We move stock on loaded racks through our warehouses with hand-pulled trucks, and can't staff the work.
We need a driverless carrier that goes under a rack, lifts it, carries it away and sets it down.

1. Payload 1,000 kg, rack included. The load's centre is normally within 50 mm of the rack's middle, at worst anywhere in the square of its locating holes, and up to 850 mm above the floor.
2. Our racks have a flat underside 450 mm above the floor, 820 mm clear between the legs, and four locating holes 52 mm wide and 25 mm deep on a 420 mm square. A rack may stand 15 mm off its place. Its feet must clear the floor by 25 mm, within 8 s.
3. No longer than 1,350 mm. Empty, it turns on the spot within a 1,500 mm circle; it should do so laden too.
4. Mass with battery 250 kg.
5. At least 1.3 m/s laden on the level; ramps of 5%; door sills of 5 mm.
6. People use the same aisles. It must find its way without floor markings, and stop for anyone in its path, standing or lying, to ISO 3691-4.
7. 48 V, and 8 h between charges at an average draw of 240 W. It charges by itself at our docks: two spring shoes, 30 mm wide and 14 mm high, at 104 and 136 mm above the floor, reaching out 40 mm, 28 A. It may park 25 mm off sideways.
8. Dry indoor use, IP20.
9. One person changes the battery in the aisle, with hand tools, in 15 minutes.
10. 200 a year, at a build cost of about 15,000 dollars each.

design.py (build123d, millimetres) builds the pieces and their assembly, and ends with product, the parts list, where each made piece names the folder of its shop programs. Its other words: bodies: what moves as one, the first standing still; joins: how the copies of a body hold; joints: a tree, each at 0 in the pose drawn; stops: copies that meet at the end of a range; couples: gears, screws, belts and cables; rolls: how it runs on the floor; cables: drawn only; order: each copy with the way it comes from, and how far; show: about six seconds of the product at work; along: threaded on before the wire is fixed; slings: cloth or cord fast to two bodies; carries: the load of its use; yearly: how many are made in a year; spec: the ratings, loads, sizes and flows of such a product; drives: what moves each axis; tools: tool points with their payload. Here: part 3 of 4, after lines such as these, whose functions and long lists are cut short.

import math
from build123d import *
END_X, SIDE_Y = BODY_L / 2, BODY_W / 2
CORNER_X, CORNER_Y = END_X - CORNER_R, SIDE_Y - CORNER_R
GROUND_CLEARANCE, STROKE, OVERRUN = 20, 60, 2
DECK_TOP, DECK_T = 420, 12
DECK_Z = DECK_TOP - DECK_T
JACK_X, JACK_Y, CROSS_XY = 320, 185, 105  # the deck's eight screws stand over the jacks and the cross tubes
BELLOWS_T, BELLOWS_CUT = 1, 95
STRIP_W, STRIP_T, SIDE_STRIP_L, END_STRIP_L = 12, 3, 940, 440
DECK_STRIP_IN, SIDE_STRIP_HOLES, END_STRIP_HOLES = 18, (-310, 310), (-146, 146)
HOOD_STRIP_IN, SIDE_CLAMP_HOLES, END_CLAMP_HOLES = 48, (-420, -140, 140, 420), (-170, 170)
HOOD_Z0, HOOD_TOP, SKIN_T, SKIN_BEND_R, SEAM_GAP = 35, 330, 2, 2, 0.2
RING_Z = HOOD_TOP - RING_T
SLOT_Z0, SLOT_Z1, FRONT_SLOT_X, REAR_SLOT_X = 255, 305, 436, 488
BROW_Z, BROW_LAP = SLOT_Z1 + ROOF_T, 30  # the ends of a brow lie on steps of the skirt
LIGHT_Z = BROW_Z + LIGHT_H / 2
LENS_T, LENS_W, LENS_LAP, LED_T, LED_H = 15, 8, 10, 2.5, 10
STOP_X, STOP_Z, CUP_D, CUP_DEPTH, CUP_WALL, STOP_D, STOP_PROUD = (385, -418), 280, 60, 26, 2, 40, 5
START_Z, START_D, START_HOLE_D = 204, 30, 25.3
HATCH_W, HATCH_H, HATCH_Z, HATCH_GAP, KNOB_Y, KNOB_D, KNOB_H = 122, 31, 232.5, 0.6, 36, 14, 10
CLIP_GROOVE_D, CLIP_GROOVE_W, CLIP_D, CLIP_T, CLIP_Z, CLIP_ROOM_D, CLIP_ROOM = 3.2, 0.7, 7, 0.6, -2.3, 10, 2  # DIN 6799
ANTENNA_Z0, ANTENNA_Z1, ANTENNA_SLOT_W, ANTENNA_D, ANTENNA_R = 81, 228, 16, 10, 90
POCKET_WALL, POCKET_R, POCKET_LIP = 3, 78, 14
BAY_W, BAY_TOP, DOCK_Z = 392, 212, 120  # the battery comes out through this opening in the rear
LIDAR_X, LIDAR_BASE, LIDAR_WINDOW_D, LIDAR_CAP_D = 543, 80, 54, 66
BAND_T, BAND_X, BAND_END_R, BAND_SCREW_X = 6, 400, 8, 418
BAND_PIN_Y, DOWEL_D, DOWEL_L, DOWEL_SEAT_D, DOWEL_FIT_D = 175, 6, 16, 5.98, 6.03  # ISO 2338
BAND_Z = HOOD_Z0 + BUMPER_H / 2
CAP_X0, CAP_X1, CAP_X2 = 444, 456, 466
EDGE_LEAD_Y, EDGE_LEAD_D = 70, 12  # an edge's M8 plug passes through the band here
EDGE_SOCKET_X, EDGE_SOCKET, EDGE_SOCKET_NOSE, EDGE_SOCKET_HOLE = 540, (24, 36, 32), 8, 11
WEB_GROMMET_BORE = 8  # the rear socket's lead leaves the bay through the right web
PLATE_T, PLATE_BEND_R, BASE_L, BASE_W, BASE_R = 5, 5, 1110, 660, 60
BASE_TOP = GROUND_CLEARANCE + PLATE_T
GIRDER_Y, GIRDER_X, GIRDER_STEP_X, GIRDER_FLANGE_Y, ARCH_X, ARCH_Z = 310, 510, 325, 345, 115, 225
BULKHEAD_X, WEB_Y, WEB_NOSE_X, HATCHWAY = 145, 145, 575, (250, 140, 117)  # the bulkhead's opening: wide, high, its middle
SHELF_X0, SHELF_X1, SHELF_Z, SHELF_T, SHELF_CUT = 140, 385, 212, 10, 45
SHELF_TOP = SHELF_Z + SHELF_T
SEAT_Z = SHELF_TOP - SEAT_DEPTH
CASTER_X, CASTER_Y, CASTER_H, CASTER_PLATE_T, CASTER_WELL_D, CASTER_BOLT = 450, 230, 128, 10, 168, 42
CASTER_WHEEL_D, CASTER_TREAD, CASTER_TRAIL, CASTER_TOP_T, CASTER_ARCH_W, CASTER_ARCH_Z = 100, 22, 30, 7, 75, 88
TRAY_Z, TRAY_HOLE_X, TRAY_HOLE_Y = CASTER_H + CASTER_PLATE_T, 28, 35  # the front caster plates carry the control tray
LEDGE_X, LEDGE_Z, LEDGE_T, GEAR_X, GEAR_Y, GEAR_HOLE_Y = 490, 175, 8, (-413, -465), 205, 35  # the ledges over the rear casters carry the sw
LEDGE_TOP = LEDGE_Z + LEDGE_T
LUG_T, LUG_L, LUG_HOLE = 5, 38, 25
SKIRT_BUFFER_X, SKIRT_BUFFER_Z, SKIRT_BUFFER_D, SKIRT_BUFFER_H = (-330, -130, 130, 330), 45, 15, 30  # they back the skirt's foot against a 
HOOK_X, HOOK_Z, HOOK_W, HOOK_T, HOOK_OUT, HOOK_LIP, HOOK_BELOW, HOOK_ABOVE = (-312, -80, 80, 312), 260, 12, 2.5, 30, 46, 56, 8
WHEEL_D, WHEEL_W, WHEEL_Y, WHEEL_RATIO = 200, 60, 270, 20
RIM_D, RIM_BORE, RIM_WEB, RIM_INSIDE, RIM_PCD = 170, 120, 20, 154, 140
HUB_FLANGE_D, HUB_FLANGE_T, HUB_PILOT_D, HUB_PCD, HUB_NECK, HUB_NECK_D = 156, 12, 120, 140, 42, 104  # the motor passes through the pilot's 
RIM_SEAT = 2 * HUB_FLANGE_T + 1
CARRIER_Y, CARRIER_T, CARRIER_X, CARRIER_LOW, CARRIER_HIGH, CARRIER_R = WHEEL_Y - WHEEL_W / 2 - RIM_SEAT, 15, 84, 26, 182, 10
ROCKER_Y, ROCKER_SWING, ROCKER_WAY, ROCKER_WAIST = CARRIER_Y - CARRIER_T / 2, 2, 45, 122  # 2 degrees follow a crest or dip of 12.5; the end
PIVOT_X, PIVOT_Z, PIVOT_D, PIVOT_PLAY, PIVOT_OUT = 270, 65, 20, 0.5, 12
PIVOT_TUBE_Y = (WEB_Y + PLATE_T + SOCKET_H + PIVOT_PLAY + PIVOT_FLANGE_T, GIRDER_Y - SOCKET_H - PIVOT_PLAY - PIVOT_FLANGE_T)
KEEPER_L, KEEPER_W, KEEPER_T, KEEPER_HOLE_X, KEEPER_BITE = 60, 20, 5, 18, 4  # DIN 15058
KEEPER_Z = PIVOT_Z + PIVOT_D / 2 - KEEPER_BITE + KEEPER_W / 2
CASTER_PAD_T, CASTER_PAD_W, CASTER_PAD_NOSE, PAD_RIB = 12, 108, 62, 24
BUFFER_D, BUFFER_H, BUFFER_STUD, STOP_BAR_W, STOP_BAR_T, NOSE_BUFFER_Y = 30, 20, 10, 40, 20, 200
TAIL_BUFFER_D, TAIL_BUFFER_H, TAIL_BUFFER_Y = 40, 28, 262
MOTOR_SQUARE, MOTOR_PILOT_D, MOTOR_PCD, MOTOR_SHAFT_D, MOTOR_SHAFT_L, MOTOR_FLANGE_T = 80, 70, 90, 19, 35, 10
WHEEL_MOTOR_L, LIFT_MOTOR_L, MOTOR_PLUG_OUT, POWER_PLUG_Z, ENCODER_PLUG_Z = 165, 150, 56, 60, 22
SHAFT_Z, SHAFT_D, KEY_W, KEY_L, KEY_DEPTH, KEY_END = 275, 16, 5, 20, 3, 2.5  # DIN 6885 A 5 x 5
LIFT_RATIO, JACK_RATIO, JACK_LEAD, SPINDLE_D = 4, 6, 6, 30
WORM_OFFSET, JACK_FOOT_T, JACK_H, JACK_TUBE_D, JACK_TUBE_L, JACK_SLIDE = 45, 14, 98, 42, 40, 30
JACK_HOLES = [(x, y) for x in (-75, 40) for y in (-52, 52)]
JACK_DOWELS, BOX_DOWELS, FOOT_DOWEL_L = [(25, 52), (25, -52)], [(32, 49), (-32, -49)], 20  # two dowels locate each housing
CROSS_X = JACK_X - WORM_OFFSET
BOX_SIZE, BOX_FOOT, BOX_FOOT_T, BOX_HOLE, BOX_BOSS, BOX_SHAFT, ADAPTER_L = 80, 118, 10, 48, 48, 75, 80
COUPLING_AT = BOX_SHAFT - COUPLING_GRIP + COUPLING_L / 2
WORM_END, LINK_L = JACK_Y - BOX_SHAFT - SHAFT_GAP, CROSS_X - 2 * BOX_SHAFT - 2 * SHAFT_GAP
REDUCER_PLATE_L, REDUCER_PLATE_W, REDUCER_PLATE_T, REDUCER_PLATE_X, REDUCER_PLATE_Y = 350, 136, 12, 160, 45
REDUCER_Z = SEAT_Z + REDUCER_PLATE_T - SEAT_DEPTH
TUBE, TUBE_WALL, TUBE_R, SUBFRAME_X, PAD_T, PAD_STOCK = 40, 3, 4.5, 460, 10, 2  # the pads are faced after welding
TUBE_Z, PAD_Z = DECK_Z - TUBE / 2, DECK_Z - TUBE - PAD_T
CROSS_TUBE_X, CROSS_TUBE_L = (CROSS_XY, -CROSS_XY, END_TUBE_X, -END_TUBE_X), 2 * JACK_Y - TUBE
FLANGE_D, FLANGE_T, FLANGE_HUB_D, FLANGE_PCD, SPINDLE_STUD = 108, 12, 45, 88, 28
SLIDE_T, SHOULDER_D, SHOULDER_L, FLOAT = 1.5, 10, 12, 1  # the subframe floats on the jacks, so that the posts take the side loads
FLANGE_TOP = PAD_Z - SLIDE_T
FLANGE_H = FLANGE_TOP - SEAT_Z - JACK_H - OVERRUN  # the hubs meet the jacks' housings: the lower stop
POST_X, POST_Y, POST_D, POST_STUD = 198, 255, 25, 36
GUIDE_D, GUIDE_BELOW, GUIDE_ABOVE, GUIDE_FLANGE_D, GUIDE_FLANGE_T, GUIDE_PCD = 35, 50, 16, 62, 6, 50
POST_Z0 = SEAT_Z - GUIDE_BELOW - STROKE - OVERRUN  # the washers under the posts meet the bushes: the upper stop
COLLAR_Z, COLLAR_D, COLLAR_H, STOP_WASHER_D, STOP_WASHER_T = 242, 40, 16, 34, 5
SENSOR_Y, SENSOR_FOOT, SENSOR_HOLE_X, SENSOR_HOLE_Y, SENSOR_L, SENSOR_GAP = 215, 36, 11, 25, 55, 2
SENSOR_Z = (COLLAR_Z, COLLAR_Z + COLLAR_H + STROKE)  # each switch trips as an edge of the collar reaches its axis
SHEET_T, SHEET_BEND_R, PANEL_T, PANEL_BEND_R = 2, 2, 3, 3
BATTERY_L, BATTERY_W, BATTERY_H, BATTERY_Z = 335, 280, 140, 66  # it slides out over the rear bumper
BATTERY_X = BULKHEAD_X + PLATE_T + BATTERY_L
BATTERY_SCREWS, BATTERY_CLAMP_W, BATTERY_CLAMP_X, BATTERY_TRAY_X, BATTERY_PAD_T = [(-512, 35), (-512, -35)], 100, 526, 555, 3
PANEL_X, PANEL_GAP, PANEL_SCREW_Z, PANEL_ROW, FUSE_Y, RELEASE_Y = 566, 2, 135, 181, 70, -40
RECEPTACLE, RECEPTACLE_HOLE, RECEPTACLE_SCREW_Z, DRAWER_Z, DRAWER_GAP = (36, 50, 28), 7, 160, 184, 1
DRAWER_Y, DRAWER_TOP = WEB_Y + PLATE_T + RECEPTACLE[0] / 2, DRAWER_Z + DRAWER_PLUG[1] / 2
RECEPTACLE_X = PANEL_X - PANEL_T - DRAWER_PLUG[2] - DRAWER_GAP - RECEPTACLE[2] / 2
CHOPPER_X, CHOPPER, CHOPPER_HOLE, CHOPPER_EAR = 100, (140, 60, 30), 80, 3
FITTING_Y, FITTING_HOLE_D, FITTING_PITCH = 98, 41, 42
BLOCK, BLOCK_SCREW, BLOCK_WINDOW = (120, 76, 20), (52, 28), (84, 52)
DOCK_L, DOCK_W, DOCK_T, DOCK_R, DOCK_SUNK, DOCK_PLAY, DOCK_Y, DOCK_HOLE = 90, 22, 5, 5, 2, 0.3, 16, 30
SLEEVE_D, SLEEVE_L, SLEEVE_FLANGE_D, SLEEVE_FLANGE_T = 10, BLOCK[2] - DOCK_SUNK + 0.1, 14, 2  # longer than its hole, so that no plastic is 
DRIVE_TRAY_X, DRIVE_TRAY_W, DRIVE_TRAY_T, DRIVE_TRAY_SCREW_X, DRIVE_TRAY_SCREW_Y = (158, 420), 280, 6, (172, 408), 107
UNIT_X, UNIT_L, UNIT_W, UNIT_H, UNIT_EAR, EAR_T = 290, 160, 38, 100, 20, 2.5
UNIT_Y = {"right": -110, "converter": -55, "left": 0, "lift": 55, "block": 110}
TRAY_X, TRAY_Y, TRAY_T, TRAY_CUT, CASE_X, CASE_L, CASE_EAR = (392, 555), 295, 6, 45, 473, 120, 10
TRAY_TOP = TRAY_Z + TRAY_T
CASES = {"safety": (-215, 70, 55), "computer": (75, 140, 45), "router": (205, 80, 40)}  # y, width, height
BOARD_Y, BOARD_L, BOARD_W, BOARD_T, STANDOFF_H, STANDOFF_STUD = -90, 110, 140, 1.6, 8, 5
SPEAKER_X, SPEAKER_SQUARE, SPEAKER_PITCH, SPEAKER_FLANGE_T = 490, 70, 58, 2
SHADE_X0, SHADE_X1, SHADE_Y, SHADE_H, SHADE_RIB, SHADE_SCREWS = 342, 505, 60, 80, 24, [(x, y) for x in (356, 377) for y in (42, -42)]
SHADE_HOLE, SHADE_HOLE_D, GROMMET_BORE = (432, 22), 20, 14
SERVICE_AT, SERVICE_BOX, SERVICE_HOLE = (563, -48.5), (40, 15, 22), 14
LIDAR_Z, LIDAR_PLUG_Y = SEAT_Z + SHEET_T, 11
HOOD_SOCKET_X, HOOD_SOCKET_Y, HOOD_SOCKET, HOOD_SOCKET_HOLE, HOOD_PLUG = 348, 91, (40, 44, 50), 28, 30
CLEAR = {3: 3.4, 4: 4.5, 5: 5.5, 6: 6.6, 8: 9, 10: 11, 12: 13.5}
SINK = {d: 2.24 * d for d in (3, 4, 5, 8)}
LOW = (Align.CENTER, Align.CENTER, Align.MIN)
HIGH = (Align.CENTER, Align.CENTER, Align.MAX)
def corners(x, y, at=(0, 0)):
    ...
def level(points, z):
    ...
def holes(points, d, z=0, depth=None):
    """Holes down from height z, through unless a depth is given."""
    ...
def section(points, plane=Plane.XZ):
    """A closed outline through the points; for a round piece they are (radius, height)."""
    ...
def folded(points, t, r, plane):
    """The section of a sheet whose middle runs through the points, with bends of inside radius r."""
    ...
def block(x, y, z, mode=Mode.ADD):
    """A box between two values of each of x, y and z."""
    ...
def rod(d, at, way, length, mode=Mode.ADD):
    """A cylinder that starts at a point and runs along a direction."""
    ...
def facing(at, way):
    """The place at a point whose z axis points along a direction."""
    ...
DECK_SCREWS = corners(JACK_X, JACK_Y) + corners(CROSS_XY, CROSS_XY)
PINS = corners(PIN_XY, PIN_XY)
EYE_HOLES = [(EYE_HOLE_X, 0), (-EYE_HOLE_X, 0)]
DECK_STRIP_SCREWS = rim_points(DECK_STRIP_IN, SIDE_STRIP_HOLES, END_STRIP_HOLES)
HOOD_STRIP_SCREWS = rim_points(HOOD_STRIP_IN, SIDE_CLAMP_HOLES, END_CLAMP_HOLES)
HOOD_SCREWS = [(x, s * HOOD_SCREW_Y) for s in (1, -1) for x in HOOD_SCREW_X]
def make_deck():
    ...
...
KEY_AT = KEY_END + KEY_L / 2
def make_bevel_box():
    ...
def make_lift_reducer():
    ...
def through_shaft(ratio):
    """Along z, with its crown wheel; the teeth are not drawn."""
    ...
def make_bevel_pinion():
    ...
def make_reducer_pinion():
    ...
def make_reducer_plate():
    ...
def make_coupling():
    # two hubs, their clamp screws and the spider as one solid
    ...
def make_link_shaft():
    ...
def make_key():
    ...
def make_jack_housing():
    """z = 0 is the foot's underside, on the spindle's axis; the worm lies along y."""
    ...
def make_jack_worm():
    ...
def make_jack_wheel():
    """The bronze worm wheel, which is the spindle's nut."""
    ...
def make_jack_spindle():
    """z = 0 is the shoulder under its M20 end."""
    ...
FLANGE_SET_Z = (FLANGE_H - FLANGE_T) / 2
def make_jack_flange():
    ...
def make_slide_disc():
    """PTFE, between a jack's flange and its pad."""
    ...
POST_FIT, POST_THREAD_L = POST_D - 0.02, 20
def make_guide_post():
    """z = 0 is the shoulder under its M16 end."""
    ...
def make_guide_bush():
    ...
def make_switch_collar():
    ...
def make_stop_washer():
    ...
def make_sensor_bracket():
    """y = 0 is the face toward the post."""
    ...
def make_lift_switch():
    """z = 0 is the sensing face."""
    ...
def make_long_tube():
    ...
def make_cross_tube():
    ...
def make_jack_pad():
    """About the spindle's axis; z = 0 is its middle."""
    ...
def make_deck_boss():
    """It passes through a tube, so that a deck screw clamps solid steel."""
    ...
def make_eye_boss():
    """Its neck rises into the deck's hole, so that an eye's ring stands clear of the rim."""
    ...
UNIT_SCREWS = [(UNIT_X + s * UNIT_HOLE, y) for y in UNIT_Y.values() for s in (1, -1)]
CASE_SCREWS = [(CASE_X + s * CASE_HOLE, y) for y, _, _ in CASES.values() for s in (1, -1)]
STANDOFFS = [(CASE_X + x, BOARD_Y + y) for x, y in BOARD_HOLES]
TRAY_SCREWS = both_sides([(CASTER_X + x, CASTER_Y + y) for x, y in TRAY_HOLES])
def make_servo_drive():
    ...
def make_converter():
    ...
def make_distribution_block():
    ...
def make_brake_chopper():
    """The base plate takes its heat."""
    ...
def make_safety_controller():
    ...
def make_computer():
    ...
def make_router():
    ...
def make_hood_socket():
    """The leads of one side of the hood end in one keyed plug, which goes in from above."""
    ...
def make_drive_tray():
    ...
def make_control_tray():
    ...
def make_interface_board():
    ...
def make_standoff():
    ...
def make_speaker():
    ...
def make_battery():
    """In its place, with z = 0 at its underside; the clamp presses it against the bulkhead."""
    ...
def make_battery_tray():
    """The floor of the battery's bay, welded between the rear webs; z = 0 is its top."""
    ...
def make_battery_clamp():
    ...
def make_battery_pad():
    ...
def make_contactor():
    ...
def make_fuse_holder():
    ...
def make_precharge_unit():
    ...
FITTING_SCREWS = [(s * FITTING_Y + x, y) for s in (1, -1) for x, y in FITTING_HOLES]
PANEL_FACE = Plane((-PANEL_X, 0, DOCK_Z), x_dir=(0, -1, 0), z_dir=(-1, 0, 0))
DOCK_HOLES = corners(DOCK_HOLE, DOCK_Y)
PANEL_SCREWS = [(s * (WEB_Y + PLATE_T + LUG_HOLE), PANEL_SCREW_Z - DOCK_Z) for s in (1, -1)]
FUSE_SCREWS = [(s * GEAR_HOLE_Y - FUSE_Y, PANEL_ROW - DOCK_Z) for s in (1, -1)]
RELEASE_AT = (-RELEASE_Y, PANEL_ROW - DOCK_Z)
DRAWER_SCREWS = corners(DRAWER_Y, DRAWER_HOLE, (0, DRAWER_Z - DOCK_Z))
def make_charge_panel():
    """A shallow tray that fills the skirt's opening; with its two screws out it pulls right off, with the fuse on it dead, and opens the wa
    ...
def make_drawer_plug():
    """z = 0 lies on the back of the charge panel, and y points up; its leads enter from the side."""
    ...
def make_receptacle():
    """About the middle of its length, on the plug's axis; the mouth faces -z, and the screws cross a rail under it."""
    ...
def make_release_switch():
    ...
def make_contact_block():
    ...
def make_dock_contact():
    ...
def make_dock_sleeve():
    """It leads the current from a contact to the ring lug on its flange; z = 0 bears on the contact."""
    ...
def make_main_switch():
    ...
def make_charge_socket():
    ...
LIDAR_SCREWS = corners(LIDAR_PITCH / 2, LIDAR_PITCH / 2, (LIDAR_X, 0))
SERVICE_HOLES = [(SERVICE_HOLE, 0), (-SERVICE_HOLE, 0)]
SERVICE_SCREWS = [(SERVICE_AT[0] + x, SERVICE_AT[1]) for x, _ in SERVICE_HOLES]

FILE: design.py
def make_lidar_bracket():
    """A black tray whose walls shade the opening behind the lidar; z = 0 is its underside."""
    y, z, x0, x1 = SHADE_Y - SHEET_T / 2, SHEET_T / 2, SHADE_X0 + 3 * SHEET_T, LIDAR_X + LIDAR_BASE / 2
    with BuildPart() as bracket:
        extrude(folded([(-y, SHADE_H), (-y, z), (y, z), (y, SHADE_H)], SHEET_T, SHEET_BEND_R, Plane.YZ.offset(x0)), x1 - x0, dir=(1, 0, 0))
        extrude(folded([(x0 + 1, z), (SHADE_X0 + z, z), (SHADE_X0 + z, SHADE_H)], SHEET_T, SHEET_BEND_R, Plane.XZ), SHADE_Y - 3 * SHEET_T, both=True)
        with BuildSketch(Plane.XZ):
            with Locations((SHADE_X1, SHADE_RIB)):
                RectangleRounded(END_X, 2 * SHADE_H, 5, align=Align.MIN)
            with Locations(SHADE_HOLE):
                Circle(SHADE_HOLE_D / 2)
        extrude(amount=SHADE_Y, both=True, mode=Mode.SUBTRACT)
        holes(SHADE_SCREWS + LIDAR_SCREWS, CLEAR[5])
        holes(SERVICE_SCREWS, CLEAR[3])
    return bracket.part


def make_service_socket():
    """Behind the hatch, beside the lidar; the plug goes in from +x."""
    length, _, height = SERVICE_BOX
    with BuildPart() as socket:
        Box(*SERVICE_BOX, align=LOW)
        block((length / 2 - 15, length / 2), (-5.9, 5.9), (height - 12, height - 3.5), Mode.SUBTRACT)  # RJ45, IEC 60603-7
        holes(SERVICE_HOLES, 3, 8, 8)
    return socket.part


def grommet(hole_d, bore_d, wall, lip):
    """Its lip goes through the hole."""
    r, bore = hole_d / 2, bore_d / 2
    with BuildPart() as ring:
        revolve(section([(bore, -2), (r + lip, -2), (r + lip, 0), (r, 0), (r, wall), (r + 2, wall), (r + 2, wall + 2), (bore, wall + 2)]), Axis.Z)
    return ring.part


def make_grommet():
    return grommet(SHADE_HOLE_D, GROMMET_BORE, SHEET_T, lip=2)


def make_web_grommet():
    return grommet(EDGE_LEAD_D, WEB_GROMMET_BORE, PLATE_T, lip=1)


# ================================================================ fasteners
CAP_HEAD, KEY_SIZE = {3: 5.5, 4: 7, 5: 8.5, 6: 10, 8: 13, 10: 16}, {3: 2.5, 4: 3, 5: 4, 6: 5, 8: 6, 10: 8}


def hex_socket(across, z, depth):
    with BuildSketch(Plane.XY.offset(z)) as socket:
        RegularPolygon(across / 2, 6, major_radius=False)
    extrude(socket.sketch, -depth, mode=Mode.SUBTRACT)


def cap_screw(d, length):
    """ISO 4762"""
    with BuildPart() as screw:
        Cylinder(CAP_HEAD[d] / 2, d, align=LOW)
        Cylinder(d / 2, length, align=HIGH)
        hex_socket(KEY_SIZE[d], d, 0.55 * d)
    return screw.part


def sunk_screw(d, length):
    """ISO 10642"""
    with BuildPart() as screw:
        Cone(d / 2, SINK[d] / 2, (SINK[d] - d) / 2, align=HIGH)
        Cylinder(d / 2, length, align=HIGH)
        hex_socket(0.625 * d, 0, 0.44 * d)
    return screw.part


def set_screw(d, length):
    """ISO 4026"""
    with BuildPart() as screw:
        Cylinder(d / 2, length, align=HIGH)
        chamfer(screw.edges().sort_by(Axis.Z)[0], 0.6)
        hex_socket(d / 2, 0, 0.5 * d)
    return screw.part


def dowel():
    """ISO 2338"""
    with BuildPart() as pin:
        Cylinder(DOWEL_D / 2, DOWEL_L, align=LOW)
        chamfer(pin.edges().filter_by(GeomType.CIRCLE), 0.6)
    return pin.part


def pull_dowel():
    """ISO 8735; a screw in its M4 thread draws it out."""
    with BuildPart() as pin:
        Cylinder(DOWEL_D / 2, FOOT_DOWEL_L, align=LOW)
        chamfer(pin.edges().filter_by(GeomType.CIRCLE), 0.6)
        holes([(0, 0)], 4, FOOT_DOWEL_L, 6)
    return pin.part


def shoulder_screw():
    """ISO 7379, M8; z = 0 is the step that seats."""
    with BuildPart() as screw:
        Cylinder(SHOULDER_D / 2, SHOULDER_L, align=LOW)
        rod(16, (0, 0, SHOULDER_L), (0, 0, 1), 7)
        Cylinder(4, 13, align=HIGH)
        hex_socket(5, SHOULDER_L + 7, 4)
    return screw.part


def e_clip():
    """DIN 6799"""
    with BuildPart() as clip:
        Cylinder(CLIP_D / 2, CLIP_T, align=LOW)
        holes([(0, 0)], CLIP_GROOVE_D)
        block((0, CLIP_D), (-0.42 * CLIP_GROOVE_D, 0.42 * CLIP_GROOVE_D), (0, CLIP_T), Mode.SUBTRACT)
    return clip.part


def nut(d, across, height, collar=0):
    """A hexagon nut; with a collar, ISO 10511."""
    with BuildPart() as piece:
        with BuildSketch():
            RegularPolygon(across / 2, 6, major_radius=False)
        extrude(amount=height)
        if collar:
            Cylinder(0.47 * across, height + collar, align=LOW)
        holes([(0, 0)], d)
    return piece.part


# ================================================================ where the copies stand
UP, DOWN, AHEAD, BACK, LEFT, RIGHT = (0, 0, 1), (0, 0, -1), (1, 0, 0), (-1, 0, 0), (0, 1, 0), (0, -1, 0)
ENDS = [Rot(0, 0, 0), Rot(0, 0, 180)]  # front and rear, or left and right
FLIP = Rot(180, 0, 0)
QUARTERS = [end * side for end in ENDS for side in (Location(), FLIP)]  # front left, front right, rear right, rear left, for a flat piece


def on(points, z, base=Location()):
    return [base * Pos(x, y, z) for x, y in points]


def under(points, z, base=Location()):
    return [place * FLIP for place in on(points, z, base)]


def each(bases, *places):
    return [base * place for base in bases for place in places]


def lying(at, way):
    """The place of a shaft along a level direction, its key on top."""
    return Plane(at, x_dir=Vector(UP).cross(Vector(way)), z_dir=way).location


MODULES = each(ENDS, lying((0, CARRIER_Y, WHEEL_D / 2), LEFT))
WHEEL_MOTORS = [MODULES[0] * Pos(0, 0, -HUB_NECK) * Rot(0, 0, 180), MODULES[1] * Pos(0, 0, -HUB_NECK)]
LIFT_MOTOR = lying((0, ADAPTER_L, SHAFT_Z), RIGHT)
PIVOTS = [lying((-PIVOT_X, 0, PIVOT_Z), way) for way in (LEFT, RIGHT)]  # left and right; z is the distance from the middle
KEEPERS = each(PIVOTS, Pos(0, KEEPER_Z - PIVOT_Z, GIRDER_Y + PLATE_T))
JACKS = each(ENDS, *on(both_sides([(JACK_X, JACK_Y)]), 0))
POSTS = each(ENDS, *on(SHELF_BORES, 0))
HOOKS = each(ENDS, *[lying((x, GIRDER_Y + PLATE_T, HOOK_Z), LEFT) for x in HOOK_X])
STOPS = [lying((x, s * SIDE_Y, STOP_Z), (0, s, 0)) for x in STOP_X for s in (1, -1)]
CORNERS = [Pos(x, y) * Rot(0, 0, -90 * k) for k, (x, y) in enumerate(corners(CORNER_X, CORNER_Y))]
HATCH, START, PANEL = lying((END_X, 0, HATCH_Z), AHEAD), lying((STOP_X[0], -SIDE_Y, START_Z), RIGHT), PANEL_FACE.location
SWITCHES = [lying((POST_X, COLLAR_D / 2 + SENSOR_GAP - POST_Y, z), LEFT) for z in SENSOR_Z]
SWITCH_SEAT = POST_Y - SENSOR_Y - COLLAR_D / 2 - SENSOR_GAP
SWITCHGEAR = on([(GEAR_X[0], GEAR_Y), *both_sides([(GEAR_X[1], GEAR_Y)])], LEDGE_TOP)  # precharge unit, drive contactor, charge contactor
FUSE, RELEASE = PANEL * Pos(-FUSE_Y, PANEL_ROW - DOCK_Z, -PANEL_T) * FLIP * Rot(0, 0, 90), PANEL * Pos(*RELEASE_AT)
DRAWER_PLUGS, RECEPTACLES = ([lying((-x, s * DRAWER_Y, DRAWER_Z), AHEAD) for s in (1, -1)] for x in (PANEL_X - PANEL_T, RECEPTACLE_X))  # left and right
CHOPPER_AT = Pos(CHOPPER_X, 0, BASE_TOP) * Rot(0, 0, 90)
SLEEVE_END = BLOCK[2] - DOCK_SUNK - SLEEVE_L - SLEEVE_FLANGE_T
DRIVE_TRAY_TOP, BOARD_Z = BASE_TOP + DRIVE_TRAY_T, TRAY_TOP + STANDOFF_H
UNITS = {name: Pos(UNIT_X, y, DRIVE_TRAY_TOP) for name, y in UNIT_Y.items()}
BOXES = {name: Pos(CASE_X, y, TRAY_TOP) for name, (y, _, _) in CASES.items()}

AT = {
    "Side girder": each(ENDS, Pos(0, GIRDER_Y, 0)),
    "Bulkhead": each(ENDS, Pos(BULKHEAD_X, 0, 0)),
    "Web": on(both_sides([(0, WEB_Y + PLATE_T / 2)]), 0),
    "Rear web": on(both_sides([(0, -WEB_Y - PLATE_T / 2)]), 0, ENDS[1]),
    "Jack shelf": each(ENDS, Pos(0, 0, SHELF_Z)),
    "Stop bar": on(both_sides([(0, NOSE_BUFFER_Y)]), SHELF_Z),
    "Caster plate": each([Pos(0, 0, CASTER_H + CASTER_PLATE_T / 2) * q for q in QUARTERS[:2]], Pos(CASTER_X, CASTER_Y)),
    "Ledge": [Pos(0, 0, LEDGE_Z + LEDGE_T / 2) * q for q in QUARTERS[:2]],
    "Pivot socket": each(PIVOTS, Pos(0, 0, WEB_Y + PLATE_T), Pos(0, 0, GIRDER_Y) * FLIP),
    "Bumper lug": [Pos(0, 0, BAND_Z) * q * Pos(BAND_SCREW_X - LUG_HOLE, SIDE_Y - BAND_T) for q in QUARTERS]
    + [Pos(0, 0, PANEL_SCREW_Z) * q * Pos(PANEL_X - PANEL_T, WEB_Y + PLATE_T) * Rot(0, 0, -90) * Rot(0, 180, 0) for q in QUARTERS[2:]],
    "Pin lug": [Pos(0, 0, BAND_Z) * q * Pos(END_X - BAND_T, BAND_PIN_Y - LUG_HOLE) * Rot(0, 0, -90) * Rot(0, 180, 0) for q in QUARTERS],
    "Skirt buffer": each(ENDS, *[lying((x, GIRDER_Y + PLATE_T, SKIRT_BUFFER_Z), LEFT) for x in SKIRT_BUFFER_X]),
    "Cable hook": HOOKS,
    "Hook screw": each(HOOKS, Pos(0, 0, HOOK_T)),
    "Caster top": on(CASTERS, CASTER_H),
    "Caster fork": on(CASTERS, CASTER_H),
    "Caster wheels": each(on(CASTERS, CASTER_H), lying(CASTER_AXLE, LEFT)),
    "Caster screw": each(on(CASTERS, CASTER_H), *under(CASTER_HOLES, -CASTER_TOP_T)),
    "Wheel carrier": [lying((0, s * ROCKER_Y, 0), RIGHT) for s in (1, -1)],
    "Caster pad": each([Pos(0, 0, CASTER_H + CASTER_PAD_T / 2) * q for q in QUARTERS[:2]], Pos(-CASTER_X, CASTER_Y)),
    "Pivot tube": each(PIVOTS, Pos(0, 0, CARRIER_Y)),
    "Pivot bush": each(PIVOTS, Pos(0, 0, PIVOT_TUBE_Y[0]) * FLIP, Pos(0, 0, PIVOT_TUBE_Y[1])),
    "Pivot pin": each(PIVOTS, Pos(0, 0, GIRDER_Y + PLATE_T)),
    "Keeper": KEEPERS,
    "Keeper screw": each(KEEPERS, *on(KEEPER_HOLES, KEEPER_T)),
    "Buffer": under(both_sides([(0, NOSE_BUFFER_Y)]), SHELF_Z),
    "Tail buffer": under(both_sides([(-CASTER_X, TAIL_BUFFER_Y)]), LEDGE_Z),
    "Hub reducer": MODULES,
    "Wheel hub": MODULES,
    "Sun shaft": each(WHEEL_MOTORS, Pos(0, 0, HUB_NECK)),
    "Hub screw": each(MODULES, *under(HUB_HOLES, -CARRIER_T)),
    "Wheel motor": WHEEL_MOTORS,
    "Wheel rotor": WHEEL_MOTORS,
    "Motor screw": each([*WHEEL_MOTORS, LIFT_MOTOR], *under(MOTOR_HOLES, -MOTOR_FLANGE_T)),
    "Wheel rim": each(MODULES, Pos(0, 0, RIM_SEAT)),
    "Tyre": each(MODULES, Pos(0, 0, RIM_SEAT)),
    "Rim screw": each(MODULES, *on(RIM_HOLES, RIM_SEAT + RIM_WEB)),
    "Plate dowel": on(REDUCER_PLATE_DOWELS, SHELF_Z),
    "Plate screw": on(REDUCER_PLATE_HOLES, SEAT_Z + REDUCER_PLATE_T),
    "Gearbox screw": on(BOX_HOLES, REDUCER_Z + BOX_FOOT_T) + each(ENDS, *on(BOX_HOLES, SEAT_Z + BOX_FOOT_T, Pos(CROSS_X, 0))),
    "Gearbox dowel": on(REDUCER_DOWELS, SEAT_Z) + each(ENDS, *on(BOX_DOWELS, SHELF_Z, Pos(CROSS_X, 0))),
    "Link shaft": each(ENDS, lying((CROSS_X / 2, 0, SHAFT_Z), AHEAD)),
    "Key": each(each(ENDS, lying((CROSS_X / 2, 0, SHAFT_Z), AHEAD)), *[Pos(0, SHAFT_D / 2 - KEY_DEPTH, s * (LINK_L / 2 - KEY_AT)) for s in (-1, 1)]),
    "Coupling": each(ENDS, lying((COUPLING_AT, 0, SHAFT_Z), AHEAD), lying((CROSS_X - COUPLING_AT, 0, SHAFT_Z), AHEAD),
                     lying((CROSS_X, COUPLING_AT, SHAFT_Z), LEFT), lying((CROSS_X, -COUPLING_AT, SHAFT_Z), LEFT)),
    "Jack housing": each(JACKS, Pos(0, 0, SEAT_Z)),
    "Jack worm": each(JACKS, lying((-WORM_OFFSET, 0, SHAFT_Z), LEFT)),
    "Jack wheel": each(JACKS, Pos(0, 0, SHAFT_Z)),
    "Jack spindle": each(JACKS, Pos(0, 0, FLANGE_TOP - FLANGE_H)),
    "Jack screw": each(JACKS, *on(JACK_HOLES, SEAT_Z + JACK_FOOT_T)),
    "Jack dowel": each(JACKS, *on(JACK_DOWELS, SEAT_Z + JACK_FOOT_T - FOOT_DOWEL_L)),
    "Jack flange": each(JACKS, Pos(0, 0, FLANGE_TOP - FLANGE_H)),
    "Flange set screw": each(JACKS, facing((20, 0, FLANGE_TOP - FLANGE_H + FLANGE_SET_Z), AHEAD)),
    "Slide disc": each(JACKS, Pos(0, 0, FLANGE_TOP)),
    "Guide bush": each(POSTS, Pos(0, 0, SEAT_Z)),
    "Bush screw": each(POSTS, *on(GUIDE_HOLES, SEAT_Z + GUIDE_FLANGE_T)),
    "Guide post": each(POSTS, Pos(0, 0, PAD_Z)),
    "Switch collar": each(POSTS[1:2], Pos(0, 0, COLLAR_Z) * Rot(0, 0, 180)),
    "Collar set screw": each(POSTS[1:2], facing((-POST_FIT / 2 - 8, 0, COLLAR_Z + COLLAR_H / 2), BACK)),
    "Stop washer": each(POSTS, Pos(0, 0, POST_Z0 - STOP_WASHER_T)),
    "Post screw": each(POSTS, Pos(0, 0, POST_Z0 - STOP_WASHER_T) * FLIP),
    "Post washer": each(POSTS, Pos(0, 0, PAD_Z + PAD_T)),
    "Post nut": each(POSTS, Pos(0, 0, PAD_Z + PAD_T + 3)),
    "Lift switch": SWITCHES,
    "Switch nut": each(SWITCHES, Pos(0, 0, SWITCH_SEAT) * FLIP, Pos(0, 0, SWITCH_SEAT + SHEET_T)),
    "Bracket screw": on(SENSOR_SCREWS, SHELF_TOP + SHEET_T) + each(ENDS, *on(SHADE_SCREWS, LIDAR_Z)),
    "Long tube": each(ENDS, Pos(0, JACK_Y, TUBE_Z)),
    "Cross tube": [Pos(x, 0, TUBE_Z) * Rot(0, 0, 90) for x in CROSS_TUBE_X],
    "Jack pad": each([Pos(0, 0, PAD_Z + PAD_T / 2) * q for q in QUARTERS], Pos(JACK_X, JACK_Y)),
    "Deck boss": on(DECK_SCREWS, TUBE_Z),
    "Eye boss": on(EYE_HOLES, TUBE_Z),
    "Flange screw": each(JACKS, *on(FLANGE_HOLES, FLANGE_TOP)),
    "Deck screw": on(DECK_SCREWS, DECK_TOP),
    "Locating pin": on(PINS, DECK_TOP),
    "Pin screw": under(PINS, DECK_Z),
    "Bellows side": each(ENDS, Pos(0, -SIDE_Y, HOOD_TOP)),
    "Bellows end": each(ENDS, Pos(END_X, 0, HOOD_TOP) * Rot(0, 0, 90)),
    "Bellows corner": [Pos(x, y, HOOD_TOP) * Rot(0, 0, 135 - 90 * k) for k, (x, y) in enumerate(corners(END_X - BELLOWS_CUT / 2, SIDE_Y - BELLOWS_CUT / 2))],
    "Side nut strip": each(ENDS, Pos(0, DECK_STRIP_IN - SIDE_Y, DECK_Z - BELLOWS_T - STRIP_T)),
    "End nut strip": each(ENDS, Pos(END_X - DECK_STRIP_IN, 0, DECK_Z - BELLOWS_T - STRIP_T) * Rot(0, 0, 90)),
    "Side clamp strip": each(ENDS, Pos(0, HOOD_STRIP_IN - SIDE_Y, HOOD_TOP + BELLOWS_T)),
    "End clamp strip": each(ENDS, Pos(END_X - HOOD_STRIP_IN, 0, HOOD_TOP + BELLOWS_T) * Rot(0, 0, 90)),
    "Hem screw": on(DECK_STRIP_SCREWS, DECK_TOP),
    "Clamp screw": on(HOOD_STRIP_SCREWS, HOOD_TOP + BELLOWS_T + STRIP_T),
    "Brow": each(ENDS, Pos(0, 0, BROW_Z)),
    "Hood screw": on(HOOD_SCREWS, HOOD_TOP),
    "Stop bracket": STOPS,
    "Stop cup": STOPS,
    "Stop button": STOPS,
    "Stop contacts": each(STOPS, Pos(0, 0, -CUP_DEPTH - SKIN_T)),
    "Light lens": each(CORNERS, Pos(0, 0, BROW_Z)),
    "Light strip": each(CORNERS, Pos(0, 0, LIGHT_Z - LED_H / 2)),
    "Antenna pocket": each(ANTENNA_PLACES, Pos(0, 0, ANTENNA_Z0)),
    "Antenna": each(ANTENNA_PLACES, Pos(ANTENNA_R, 0, ANTENNA_Z0)),
    "Antenna nut": each(ANTENNA_PLACES, Pos(ANTENNA_R, 0, ANTENNA_Z0 - POCKET_WALL) * FLIP),
    "Bumper band": each(ENDS, Pos(0, 0, BAND_Z)),
    "Band screw": each(ENDS, *[facing((*at, BAND_Z), way) for at, way in BAND_SCREWS]),
    "Band pin": each(ENDS, *[facing(at, BACK) for at in level(BAND_PINS, BAND_Z)]),
    "Safety edge": each(ENDS, Pos(0, 0, BAND_Z)),
    "Bumper cap": each([Pos(0, 0, BAND_Z) * q for q in QUARTERS], Pos(CAP_X0, SIDE_Y)),
    "Edge socket": each(ENDS, Pos(EDGE_SOCKET_X, 0, BASE_TOP)),
    "Web grommet": [lying((-EDGE_SOCKET_X, -WEB_Y, BAND_Z), (0, -1, 0))],
    "Edge socket screw": under(EDGE_SOCKET_SCREWS, GROUND_CLEARANCE),
    "Lidar bracket": each(ENDS, Pos(0, 0, SEAT_Z)),
    "Lidar": each(ENDS, Pos(LIDAR_X, 0, LIDAR_Z)),
    "Lidar screw": each(ENDS, *under(LIDAR_SCREWS, SEAT_Z)),
    "Socket screw": under(SERVICE_SCREWS, SEAT_Z),
    "Grommet": each(ENDS, *[lying((SHADE_HOLE[0], s * (SHADE_Y - SHEET_T), SEAT_Z + SHADE_HOLE[1]), (0, s, 0)) for s in (1, -1)]),
    "Hood socket": on(both_sides([(HOOD_SOCKET_X, HOOD_SOCKET_Y)]), SHELF_TOP),
    "Hood socket screw": on(HOOD_SOCKET_SCREWS, SHELF_TOP + EAR_T),
    "Servo drive": [UNITS[name] for name in ("left", "right", "lift")],
    "Unit screw": on(UNIT_SCREWS, DRIVE_TRAY_TOP + EAR_T),
    "Speaker screw": on(SPEAKER_SCREWS, BASE_TOP + SPEAKER_FLANGE_T),
    "Chopper screw": on(CHOPPER_SCREWS, BASE_TOP + CHOPPER_EAR),
    "Drive tray screw": on(DRIVE_TRAY_SCREWS, DRIVE_TRAY_TOP),
    "Case screw": on(CASE_SCREWS, TRAY_TOP + EAR_T),
    "Control tray screw": on(TRAY_SCREWS, TRAY_TOP),
    "Standoff": on(STANDOFFS, TRAY_TOP),
    "Board screw": on(STANDOFFS, BOARD_Z + BOARD_T),
    "Battery screw": on(BATTERY_SCREWS, BATTERY_Z + PANEL_T),
    "Tray nut": under(BATTERY_SCREWS, BATTERY_Z - PANEL_T),
    "Contactor": SWITCHGEAR[1:],
    "Switchgear screw": each(SWITCHGEAR, *on(both_sides([(0, GEAR_HOLE_Y)]), PANEL_T)),
    "Fuse screw": on(FUSE_SCREWS, 0, PANEL),
    "Fuse nut": under(FUSE_SCREWS, -2 * PANEL_T, PANEL),
    "Panel screw": on(PANEL_SCREWS, 0, PANEL),
    "Plug screw": on(DRAWER_SCREWS, 0, PANEL),

    "Receptacle screw": [facing((-x, s * (DRAWER_Y + RECEPTACLE[0] / 2), z), (0, s, 0)) for s in (1, -1) for x, z in RECEPTACLE_SCREWS],
    "Fitting screw": on(FITTING_SCREWS, PANEL_T, PANEL),
    "Fitting nut": under(FITTING_SCREWS, -PANEL_T, PANEL),
    "Block screw": under(corners(*BLOCK_SCREW), -PANEL_T, PANEL),
    "Dock contact": on(both_sides([(0, DOCK_Y)]), BLOCK[2] - DOCK_SUNK, PANEL),
    "Dock screw": on(DOCK_HOLES, BLOCK[2] - DOCK_SUNK + DOCK_T, PANEL),
    "Dock sleeve": under(DOCK_HOLES, BLOCK[2] - DOCK_SUNK, PANEL),
    "Dock washer": under(DOCK_HOLES, SLEEVE_END, PANEL),
    "Dock nut": under(DOCK_HOLES, SLEEVE_END - 1, PANEL),
}
EARTH_AT = Pos(SENSOR_SCREWS[0][0], -SENSOR_SCREWS[0][1], SHELF_TOP)
BEVEL_BOXES, BEVEL_PINIONS = each(ENDS, Pos(CROSS_X, 0, SHAFT_Z)), each(ENDS, lying((CROSS_X, 0, SHAFT_Z), BACK))
BEVEL_SHAFTS = [lying((s * CROSS_X, 0, SHAFT_Z), LEFT) for s in (1, -1)]


def copies(piece, name):
    return [place * piece for place in AT[name]]


if __name__ == "__main__":
    assembly = Compound(children=[
        Pos(0, 0, GROUND_CLEARANCE) * make_base_plate(),  # Base plate-1
        *copies(make_side_girder(), "Side girder"),  # Side girder
        *copies(make_bulkhead(), "Bulkhead"),  # Bulkhead
        *copies(make_web(), "Web"),  # Web
        *copies(make_rear_web(), "Rear web"),  # Rear web
        *copies(make_jack_shelf(), "Jack shelf"),  # Jack shelf
        *copies(make_caster_plate(), "Caster plate"),  # Caster plate
        *copies(make_ledge(), "Ledge"),  # Ledge
        *copies(make_stop_bar(), "Stop bar"),  # Stop bar
        *copies(make_pivot_socket(), "Pivot socket"),  # Pivot socket
        *copies(make_pin_lug(), "Pin lug"),  # Pin lug
        *copies(make_bumper_lug(), "Bumper lug"),  # Bumper lug
        *copies(rubber_buffer(SKIRT_BUFFER_D, SKIRT_BUFFER_H, 4), "Skirt buffer"),  # Skirt buffer
        *copies(make_cable_hook(), "Cable hook"),  # Cable hook
        *copies(cap_screw(4, 8), "Hook screw"),  # Hook screw
        *copies(make_caster_top(), "Caster top"),  # Caster top
        *copies(make_caster_fork(), "Caster fork"),  # Caster fork
        *copies(make_caster_wheels(), "Caster wheels"),  # Caster wheels
        *copies(cap_screw(8, 16), "Caster screw"),  # Caster screw
        *copies(make_wheel_carrier(), "Wheel carrier"),  # Wheel carrier
        *copies(make_caster_pad(), "Caster pad"),  # Caster pad
        *copies(make_pivot_tube(), "Pivot tube"),  # Pivot tube
        *copies(make_pivot_bush(), "Pivot bush"),  # Pivot bush
        *copies(make_pivot_pin(), "Pivot pin"),  # Pivot pin
        *copies(make_keeper(), "Keeper"),  # Keeper
        *copies(cap_screw(5, 10), "Keeper screw"),  # Keeper screw
        *copies(rubber_buffer(BUFFER_D, BUFFER_H, 8), "Buffer"),  # Buffer
        *copies(rubber_buffer(TAIL_BUFFER_D, TAIL_BUFFER_H, 8), "Tail buffer"),  # Tail buffer
        *copies(make_hub_reducer(), "Hub reducer"),  # Hub reducer
        *copies(make_wheel_hub(), "Wheel hub"),  # Wheel hub
        *copies(make_sun_shaft(), "Sun shaft"),  # Sun shaft
        *copies(cap_screw(8, 25), "Hub screw"),  # Hub screw
        *copies(motor_case(WHEEL_MOTOR_L), "Wheel motor"),  # Wheel motor
        *copies(motor_rotor(WHEEL_MOTOR_L), "Wheel rotor"),  # Wheel rotor
        *copies(cap_screw(5, 20), "Motor screw"),  # Motor screw
        *copies(make_wheel_rim(), "Wheel rim"),  # Wheel rim
        *copies(make_tyre(), "Tyre"),  # Tyre
        *copies(cap_screw(6, 30), "Rim screw"),  # Rim screw
        *copies(dowel(), "Plate dowel"),  # Plate dowel
        *copies(cap_screw(8, 20), "Plate screw"),  # Plate screw
        Pos(0, 0, SEAT_Z) * make_reducer_plate(),  # Reducer plate-1
        Pos(0, 0, SHAFT_Z) * Rot(0, 0, -90) * make_lift_reducer(),  # Lift reducer-1
        lying((0, 0, SHAFT_Z), AHEAD) * through_shaft(LIFT_RATIO),  # Reducer shaft-1
        lying((0, 0, SHAFT_Z), LEFT) * make_reducer_pinion(),  # Reducer pinion-1
        LIFT_MOTOR * motor_case(LIFT_MOTOR_L),  # Lift motor-1
        LIFT_MOTOR * motor_rotor(LIFT_MOTOR_L),  # Lift rotor-1
        BEVEL_BOXES[0] * make_bevel_box(),  # Bevel box-1
        BEVEL_SHAFTS[0] * through_shaft(1),  # Bevel shaft-1
        BEVEL_PINIONS[0] * make_bevel_pinion(),  # Bevel pinion-1
        BEVEL_BOXES[1] * make_bevel_box(),  # Rear bevel box-1
        BEVEL_SHAFTS[1] * through_shaft(1),  # Rear bevel shaft-1
        BEVEL_PINIONS[1] * make_bevel_pinion(),  # Rear bevel pinion-1
        *copies(cap_screw(6, 20), "Gearbox screw"),  # Gearbox screw
        *copies(pull_dowel(), "Gearbox dowel"),  # Gearbox dowel
        *copies(make_link_shaft(), "Link shaft"),  # Link shaft
        *copies(make_key(), "Key"),  # Key
        *copies(make_coupling(), "Coupling"),  # Coupling
        *copies(make_jack_housing(), "Jack housing"),  # Jack housing
        *copies(make_jack_worm(), "Jack worm"),  # Jack worm
        *copies(make_jack_wheel(), "Jack wheel"),  # Jack wheel
        *copies(make_jack_spindle(), "Jack spindle"),  # Jack spindle
        *copies(cap_screw(8, 22), "Jack screw"),  # Jack screw
        *copies(pull_dowel(), "Jack dowel"),  # Jack dowel
        *copies(make_jack_flange(), "Jack flange"),  # Jack flange
        *copies(set_screw(6, 10), "Flange set screw"),  # Flange set screw
        *copies(make_guide_bush(), "Guide bush"),  # Guide bush
        *copies(cap_screw(5, 16), "Bush screw"),  # Bush screw
        *copies(make_guide_post(), "Guide post"),  # Guide post
        AT["Switch collar"][0] * make_switch_collar(),  # Switch collar-1
        AT["Collar set screw"][0] * set_screw(8, 8),  # Collar set screw-1
        *copies(make_stop_washer(), "Stop washer"),  # Stop washer
        *copies(cap_screw(10, 20), "Post screw"),  # Post screw
        *copies(washer(17, 30, 3), "Post washer"),  # Post washer
        *copies(nut(16, 24, 14.8, 4.8), "Post nut"),  # Post nut
        Pos(POST_X, -SENSOR_Y, SHELF_TOP) * make_sensor_bracket(),  # Sensor bracket-1
        *copies(make_lift_switch(), "Lift switch"),  # Lift switch
        *copies(nut(12, 18, 6), "Switch nut"),  # Switch nut
        *copies(cap_screw(5, 10), "Bracket screw"),  # Bracket screw
        EARTH_AT * cap_screw(5, 8),  # Earth screw-1
        *copies(make_long_tube(), "Long tube"),  # Long tube
        *copies(make_cross_tube(), "Cross tube"),  # Cross tube
        *copies(make_jack_pad(), "Jack pad"),  # Jack pad
        *copies(make_deck_boss(), "Deck boss"),  # Deck boss
        *copies(make_eye_boss(), "Eye boss"),  # Eye boss
        *copies(make_slide_disc(), "Slide disc"),  # Slide disc
        *copies(shoulder_screw(), "Flange screw"),  # Flange screw
        Pos(0, 0, DECK_Z) * make_deck(),  # Deck-1
        *copies(sunk_screw(8, 25), "Deck screw"),  # Deck screw
        *copies(make_locating_pin(), "Locating pin"),  # Locating pin
        *copies(sunk_screw(8, 20), "Pin screw"),  # Pin screw
        *copies(make_bellows_side(), "Bellows side"),  # Bellows side
        *copies(make_bellows_end(), "Bellows end"),  # Bellows end
        *copies(make_bellows_corner(), "Bellows corner"),  # Bellows corner
        *copies(make_side_nut_strip(), "Side nut strip"),  # Side nut strip
        *copies(make_end_nut_strip(), "End nut strip"),  # End nut strip
        *copies(make_side_clamp_strip(), "Side clamp strip"),  # Side clamp strip
        *copies(make_end_clamp_strip(), "End clamp strip"),  # End clamp strip
        *copies(sunk_screw(3, 16), "Hem screw"),  # Hem screw
        *copies(cap_screw(3, 8), "Clamp screw"),  # Clamp screw
        Location() * make_skirt(),  # Skirt-1
        *copies(make_brow(), "Brow"),  # Brow
        Pos(0, 0, RING_Z) * make_top_ring(),  # Top ring-1
        Pos(0, 0, SLOT_Z0) * make_front_slot_floor(),  # Front slot floor-1
        ENDS[1] * Pos(0, 0, SLOT_Z0) * make_rear_slot_floor(),  # Rear slot floor-1
        Pos(0, 0, SLOT_Z1) * make_front_slot_roof(),  # Front slot roof-1
        ENDS[1] * Pos(0, 0, SLOT_Z1) * make_rear_slot_roof(),  # Rear slot roof-1
        *copies(sunk_screw(4, 8), "Hood screw"),  # Hood screw
        *copies(make_stop_bracket(), "Stop bracket"),  # Stop bracket
        *copies(make_stop_cup(), "Stop cup"),  # Stop cup
        *copies(make_stop_button(), "Stop button"),  # Stop button
        *copies(make_stop_contacts(), "Stop contacts"),  # Stop contacts
        START * make_start_button(),  # Start button-1
        START * Pos(0, 0, -SKIN_T) * FLIP * nut(25, 28, 4),  # Start nut-1
        *copies(make_light_lens(), "Light lens"),  # Light lens
        *copies(make_light_strip(), "Light strip"),  # Light strip
        HATCH * Pos(0, 0, -SKIN_T) * make_hatch_frame(),  # Hatch frame-1
        HATCH * make_hatch(),  # Hatch-1
        HATCH * Pos(KNOB_Y, 0, 0) * make_hatch_knob(),  # Hatch knob-1
        HATCH * Pos(KNOB_Y, 0, CLIP_Z - CLIP_T) * e_clip(),  # Knob clip-1
        *copies(make_antenna_pocket(), "Antenna pocket"),  # Antenna pocket
        *copies(make_antenna(), "Antenna"),  # Antenna
        *copies(nut(6, 10, 5.2), "Antenna nut"),  # Antenna nut
        *copies(make_bumper_band(), "Bumper band"),  # Bumper band
        *copies(sunk_screw(5, 12), "Band screw"),  # Band screw
        *copies(dowel(), "Band pin"),  # Band pin
        *copies(make_safety_edge(), "Safety edge"),  # Safety edge
        *copies(make_bumper_cap(), "Bumper cap"),  # Bumper cap
        *copies(make_edge_socket(), "Edge socket"),  # Edge socket
        *copies(sunk_screw(4, 12), "Edge socket screw"),  # Edge socket screw
        *copies(make_lidar_bracket(), "Lidar bracket"),  # Lidar bracket
        *copies(make_lidar(), "Lidar"),  # Lidar
        *copies(cap_screw(5, 10), "Lidar screw"),  # Lidar screw
        Pos(*SERVICE_AT, LIDAR_Z) * make_service_socket(),  # Service socket-1
        *copies(cap_screw(3, 8), "Socket screw"),  # Socket screw
        *copies(make_grommet(), "Grommet"),  # Grommet
        *copies(make_web_grommet(), "Web grommet"),  # Web grommet
        *copies(make_hood_socket(), "Hood socket"),  # Hood socket
        *copies(cap_screw(4, 10), "Hood socket screw"),  # Hood socket screw
        Pos(0, 0, BASE_TOP) * make_drive_tray(),  # Drive tray-1
        *copies(make_servo_drive(), "Servo drive"),  # Servo drive
        UNITS["converter"] * make_converter(),  # Converter-1
        UNITS["block"] * make_distribution_block(),  # Distribution block-1
        *copies(cap_screw(4, 8), "Unit screw"),  # Unit screw
        *copies(cap_screw(4, 10), "Drive tray screw"),  # Drive tray screw
        CHOPPER_AT * make_brake_chopper(),  # Brake chopper-1
        *copies(cap_screw(4, 8), "Chopper screw"),  # Chopper screw
        Pos(SPEAKER_X, 0, BASE_TOP) * make_speaker(),  # Speaker-1
        Pos(0, 0, TRAY_Z) * make_control_tray(),  # Control tray-1
        BOXES["safety"] * make_safety_controller(),  # Safety controller-1
        BOXES["computer"] * make_computer(),  # Computer-1
        BOXES["router"] * make_router(),  # Router-1
        *copies(cap_screw(4, 8), "Case screw"),  # Case screw
        *copies(cap_screw(4, 6), "Speaker screw"),  # Speaker screw
        *copies(cap_screw(5, 12), "Control tray screw"),  # Control tray screw
        *copies(make_standoff(), "Standoff"),  # Standoff
        Pos(CASE_X, BOARD_Y, BOARD_Z) * make_interface_board(),  # Interface board-1
        *copies(cap_screw(3, 6), "Board screw"),  # Board screw
        Pos(0, 0, BATTERY_Z) * make_battery_tray(),  # Battery tray-1
        Pos(0, 0, BATTERY_Z) * make_battery(),  # Battery-1
        Pos(0, 0, BATTERY_Z) * make_battery_clamp(),  # Battery clamp-1
        lying((-BATTERY_X, 0, BATTERY_Z + BATTERY_H / 2), BACK) * make_battery_pad(),  # Battery pad-1
        *copies(cap_screw(5, 12), "Battery screw"),  # Battery screw
        *copies(nut(5, 8, 4.7), "Tray nut"),  # Tray nut
        FUSE * make_fuse_holder(),  # Fuse holder-1
        *copies(cap_screw(5, 14), "Fuse screw"),  # Fuse screw
        *copies(nut(5, 8, 4.7, 1.5), "Fuse nut"),  # Fuse nut
        SWITCHGEAR[0] * make_precharge_unit(),  # Precharge unit-1
        *copies(make_contactor(), "Contactor"),  # Contactor
        *copies(cap_screw(5, 10), "Switchgear screw"),  # Switchgear screw
        Location() * make_charge_panel(),  # Charge panel-1
        *copies(cap_screw(5, 10), "Panel screw"),  # Panel screw
        DRAWER_PLUGS[0] * make_drawer_plug(),  # Power plug-1
        DRAWER_PLUGS[1] * make_drawer_plug(),  # Dock plug-1
        *copies(cap_screw(4, 10), "Plug screw"),  # Plug screw
        RECEPTACLES[0] * make_receptacle(),  # Power receptacle-1
        RECEPTACLES[1] * make_receptacle(),  # Dock receptacle-1
        *copies(cap_screw(4, 40), "Receptacle screw"),  # Receptacle screw
        PANEL * Pos(-FITTING_Y, 0, 0) * make_main_switch(),  # Main switch-1
        PANEL * Pos(FITTING_Y, 0, 0) * make_charge_socket(),  # Charge socket-1
        RELEASE * make_release_switch(),  # Release switch-1
        RELEASE * Pos(0, 0, -PANEL_T) * FLIP * nut(22, 27, 4),  # Release nut-1
        *copies(cap_screw(4, 12), "Fitting screw"),  # Fitting screw
        *copies(nut(4, 7, 3.2, 1.8), "Fitting nut"),  # Fitting nut
        PANEL * make_contact_block(),  # Contact block-1
        *copies(cap_screw(5, 16), "Block screw"),  # Block screw
        *copies(make_dock_contact(), "Dock contact"),  # Dock contact
        *copies(sunk_screw(5, 35), "Dock screw"),  # Dock screw
        *copies(make_dock_sleeve(), "Dock sleeve"),  # Dock sleeve
        *copies(washer(5.3, 10, 1), "Dock washer"),  # Dock washer
        *copies(nut(5, 8, 4.7, 1.5), "Dock nut"),  # Dock nut
    ])


# ================================================================ the product
PITCH = {3: 0.5, 4: 0.7, 5: 0.8, 6: 1, 8: 1.25, 10: 1.5, 12: 1.75, 16: 2, 20: 2.5}
BLUE, FRAME_GREY, BLACK, ZINC = "#1e6aaa paint", "#26282b paint", "black plastic", "zinc steel"
S235, DC01, ALU, BRONZE, SHAFTING = "mild steel S235", "steel DC01", "aluminium 6061-T6", "phosphor bronze", "hardened shaft steel"


def thread(d, start, end, male=False, pitch=None):
    return {"male": male, "d": d, "pitch": pitch or PITCH[d], "from": list(start), "to": list(end)}


def tapped(d, points, z0, z1):
    return [thread(d, (x, y, z0), (x, y, z1)) for x, y in points]


def stud(d, z0, z1, pitch=None):
    return [thread(d, (0, 0, z0), (0, 0, z1), True, pitch)]


def made(material, finish, *names):
    return {name: {"folder": name.lower().replace(" ", "_"), "material": material, "finish": finish} for name in names}


def unit(sold_as, grams, finish, material, threads=()):
    return {"bought": sold_as, "grams": grams, "finish": finish, "material": material, **({"threads": threads} if threads else {})}


CASTER = "twin-wheel swivel caster 100 mm, trail 30, 600 kg at 6 km/h, crowned polyurethane treads of 70 Shore D, sealed ball bearings"
HUB_REDUCER = "planetary hub reducer 20:1, 120 N m, wheel load 8 kN, keyed clamp hub with access port, tapered roller bearings and lip seal"
WHEEL_SERVO = "servo motor 48 V 1 kW 3000 rpm 3.2 N m, with spring brake 3.2 N m and sin/cos safety encoder, flange 80"
LIFT_SERVO = "servo motor 48 V 750 W 3000 rpm 2.4 N m, with spring brake and absolute encoder, flange 80"
DOWELLED = "foot machined, with a reamed dowel hole 6 and a dowel slot 6 x 7, both within 0.03 of the shafts"
LIFT_REDUCER = f"spiral bevel reducer 4:1 with through shaft and keyed clamp hub, ball bearings, sealed, {DOWELLED}"
# The two bevel gearboxes are of opposite hand, and are ordered so.
BEVEL_BOX = f"spiral bevel gearbox 1:1 with through shaft, left-hand arrangement (crown wheel left of the input), ball bearings, sealed, {DOWELLED}"
REAR_BEVEL_BOX = f"spiral bevel gearbox 1:1 with through shaft, right-hand arrangement (crown wheel right of the input), ball bearings, sealed, {DOWELLED}"
JACK = f"screw jack 25 kN: worm gearbox 6:1 with lead screw Tr30x6, thrust bearings and lip seals, {DOWELLED}"
STOP = "emergency stop button 22 mm, head 40, two break contacts 24 V 2 A"
START_SWITCH = "start button 25 mm, flush, 24 V 1 A, with its nut"
RELEASE_SWITCH = "key switch 22 mm for brake release, 24 V 2 A, one make and one break contact, key trapped while on, with its nut"
# Screws without a lock nut are set with medium threadlocker, which no join names
STANDARD = {
    "ISO4762 M10x20": ["Post screw"], "ISO4762 M8x25": ["Hub screw"], "ISO4762 M8x22": ["Jack screw"],
    "ISO4762 M8x20": ["Plate screw"], "ISO4762 M8x16": ["Caster screw"], "ISO4762 M6x30": ["Rim screw"], "ISO4762 M6x20": ["Gearbox screw"],
    "ISO4762 M5x20": ["Motor screw"], "ISO4762 M5x16": ["Bush screw", "Block screw"], "ISO4762 M5x12": ["Control tray screw", "Battery screw"],
    "ISO4762 M5x10": ["Bracket screw", "Switchgear screw", "Keeper screw", "Panel screw"], "ISO4762 M5x8": ["Earth screw"], "ISO4762 M5x14": ["Fuse screw"],
    "ISO4762 M4x40": ["Receptacle screw"], "ISO4762 M4x12": ["Fitting screw"], "ISO4762 M4x10": ["Drive tray screw", "Hood socket screw", "Plug screw"],
    "ISO4762 M4x8": ["Hook screw", "Unit screw", "Case screw", "Chopper screw"],
    "ISO4762 M4x6": ["Speaker screw"], "ISO4762 M3x8": ["Clamp screw", "Socket screw"], "ISO4762 M3x6": ["Board screw"],
    "ISO10642 M8x20": ["Pin screw"], "ISO10642 M5x35": ["Dock screw"], "ISO10642 M5x12": ["Band screw"], "ISO10642 M4x12": ["Edge socket screw"], "ISO10642 M4x8": ["Hood screw"],
    "ISO4026 M6x10": ["Flange set screw"], "ISO4026 M8x8": ["Collar set screw"], "ISO7040 M16": ["Post nut"], "ISO7040 M5": ["Dock nut", "Fuse nut"], "ISO10511 M4": ["Fitting nut"],
    "ISO7089 M16": ["Post washer"], "ISO7089 M5": ["Dock washer"], "ISO4035 M12x1": ["Switch nut"], "ISO4032 M6": ["Antenna nut"], "ISO4032 M5": ["Tray nut"],
    "ISO2338 6x16": ["Plate dowel", "Band pin"], "DIN6799 3.2": ["Knob clip"]}

pieces = {
    **made(S235, FRAME_GREY, "Base plate", "Side girder", "Bulkhead", "Web", "Rear web", "Jack shelf", "Stop bar", "Caster plate", "Ledge", "Battery tray",
           "Pivot socket", "Bumper lug", "Pin lug", "Caster pad", "Pivot tube", "Long tube", "Cross tube", "Jack pad", "Deck boss", "Eye boss"),
    **made("structural steel S355", FRAME_GREY, "Wheel carrier"),
    **made(S235, ZINC, "Keeper", "Reducer plate", "Stop washer", "Side nut strip", "End nut strip", "Side clamp strip", "End clamp strip"),
    **made(S235, "#727476 paint", "Bumper band"),
    **made(S235, "blackened steel", "Jack flange", "Switch collar"),
    **made(DC01, BLUE, "Skirt", "Brow", "Top ring", "Front slot floor", "Rear slot floor", "Front slot roof", "Rear slot roof", "Stop bracket", "Hatch"),
    **made(S235, BLUE, "Hatch frame"),
    **made(DC01, "black paint", "Lidar bracket", "Charge panel"),
    **made(DC01, ZINC, "Sensor bracket", "Battery clamp"),
    **made(ALU, "#4b4c4f paint", "Deck"),
    **made(ALU, "black paint", "Wheel rim"),
    **made(ALU, "aluminium", "Drive tray", "Control tray"),
    **made(BRONZE, "bronze", "Guide bush"),
    **made(SHAFTING, "steel", "Pivot pin", "Guide post"),
    **made("steel C45", "blackened steel", "Link shaft", "Locating pin"),
    **made("PTFE", "white plastic", "Slide disc"),
    **made("brass C360", "nickel", "Dock sleeve"),
    **made("stainless steel 303", "stainless steel", "Hatch knob"),
    **made("rubber NBR", "black rubber", "Battery pad"),
    **made("fabric", "#161616 plastic", "Bellows side", "Bellows end", "Bellows corner"),  # polyester, coated with polyurethane
    **made("acetal (POM)", BLACK, "Stop cup", "Contact block"),
    **made("acrylic", "#12e2f5 plastic", "Light lens"),
    **made("PA12", BLACK, "Antenna pocket"),
    **made("PA12", "#454545 plastic", "Bumper cap"),
    **made("copper", "copper", "Dock contact"),
    **made("FR4", "green plastic", "Interface board"),
    **{name: {"bought": size} for size, names in STANDARD.items() for name in names},
    "Deck screw": {"bought": "ISO10642 M8x25", "finish": "#4b4c4f paint"},
    "Hem screw": {"bought": "ISO10642 M3x16", "finish": "#4b4c4f paint"},
    "Lidar screw": unit("cap screw ISO 4762 M5 x 10 with a polyamide thread lock patch, DIN 267-28", 3, ZINC, "steel", stud(5, 0, -10)),
    "Flange screw": unit("shoulder screw ISO 7379 10 x 12, M8", 22, "blackened steel", "steel", stud(8, 0, -13)),
    **{name: unit("dowel pin ISO 8735 6 x 20, hardened, with extraction thread", 4, "steel", "steel") for name in ("Gearbox dowel", "Jack dowel")},
    "Pivot bush": unit("flanged plain bearing ISO 3547 20 x 23 x 21.5, steel-backed and lined with PTFE, runs dry", 20, "bronze", "bronze"),
    "Caster top": unit(CASTER, 750, ZINC, "steel"),
    "Caster fork": unit(CASTER, 800, ZINC, "steel"),
    "Caster wheels": unit(CASTER, 1000, "#5a4a3a rubber", "polyurethane"),
    "Hub reducer": unit(HUB_REDUCER, 3000, "blackened steel", "steel", tapped(8, HUB_HOLES, 0, HUB_FLANGE_T) + tapped(5, MOTOR_HOLES, -HUB_NECK, 14 - HUB_NECK)),
    "Wheel hub": unit(HUB_REDUCER, 2800, "blackened steel", "steel", tapped(6, RIM_HOLES, RIM_SEAT, RIM_SEAT - HUB_FLANGE_T)),
    "Sun shaft": unit(HUB_REDUCER, 400, "steel", "steel"),
    "Wheel motor": unit(WHEEL_SERVO, 2900, "black paint", "aluminium"),
    "Wheel rotor": unit(WHEEL_SERVO, 900, "steel", "steel"),
    "Tyre": unit("tyre 200 x 60 x 170, polyurethane 93 Shore A on a steel band", 900, "#3c3530 rubber", "polyurethane"),
    "Buffer": unit("rubber buffer 30 x 20 with stud M8", 30, "black rubber", "rubber", stud(8, 0, -BUFFER_STUD)),
    "Tail buffer": unit("polyurethane buffer 40 x 28, 90 Shore A, 2 kN/mm, with stud M8", 60, "#b5651d rubber", "polyurethane", stud(8, 0, -BUFFER_STUD)),
    "Skirt buffer": unit("rubber buffer 15 x 30 with stud M4", 9, "black rubber", "rubber", stud(4, 0, -BUFFER_STUD)),
    "Cable hook": unit("screw-on cable hook 25 x 44 inside", 5, BLACK, "PA6"),
    "Lift motor": unit(LIFT_SERVO, 2500, "black paint", "aluminium"),
    "Lift rotor": unit(LIFT_SERVO, 800, "steel", "steel"),
    "Lift reducer": unit(LIFT_REDUCER, 1600, "#8d949b paint", "aluminium", [thread(5, (-ADAPTER_L, y, z), (14 - ADAPTER_L, y, z)) for y, z in MOTOR_HOLES]),
    "Reducer shaft": unit(LIFT_REDUCER, 650, "steel", "steel"),
    "Reducer pinion": unit(LIFT_REDUCER, 250, "steel", "steel"),
    "Bevel box": unit(BEVEL_BOX, 1350, "#8d949b paint", "aluminium"),
    "Bevel shaft": unit(BEVEL_BOX, 450, "steel", "steel"),
    "Bevel pinion": unit(BEVEL_BOX, 230, "steel", "steel"),
    "Rear bevel box": unit(REAR_BEVEL_BOX, 1350, "#8d949b paint", "aluminium"),
    "Rear bevel shaft": unit(REAR_BEVEL_BOX, 450, "steel", "steel"),
    "Rear bevel pinion": unit(REAR_BEVEL_BOX, 230, "steel", "steel"),
    "Jack housing": unit(JACK, 2500, "#8d949b paint", "aluminium"),
    "Jack worm": unit(JACK, 490, "steel", "steel"),
    "Jack wheel": unit(JACK, 690, "bronze", "bronze"),
    "Jack spindle": unit(JACK, 720, "steel", "steel", stud(20, 0, SPINDLE_STUD)),
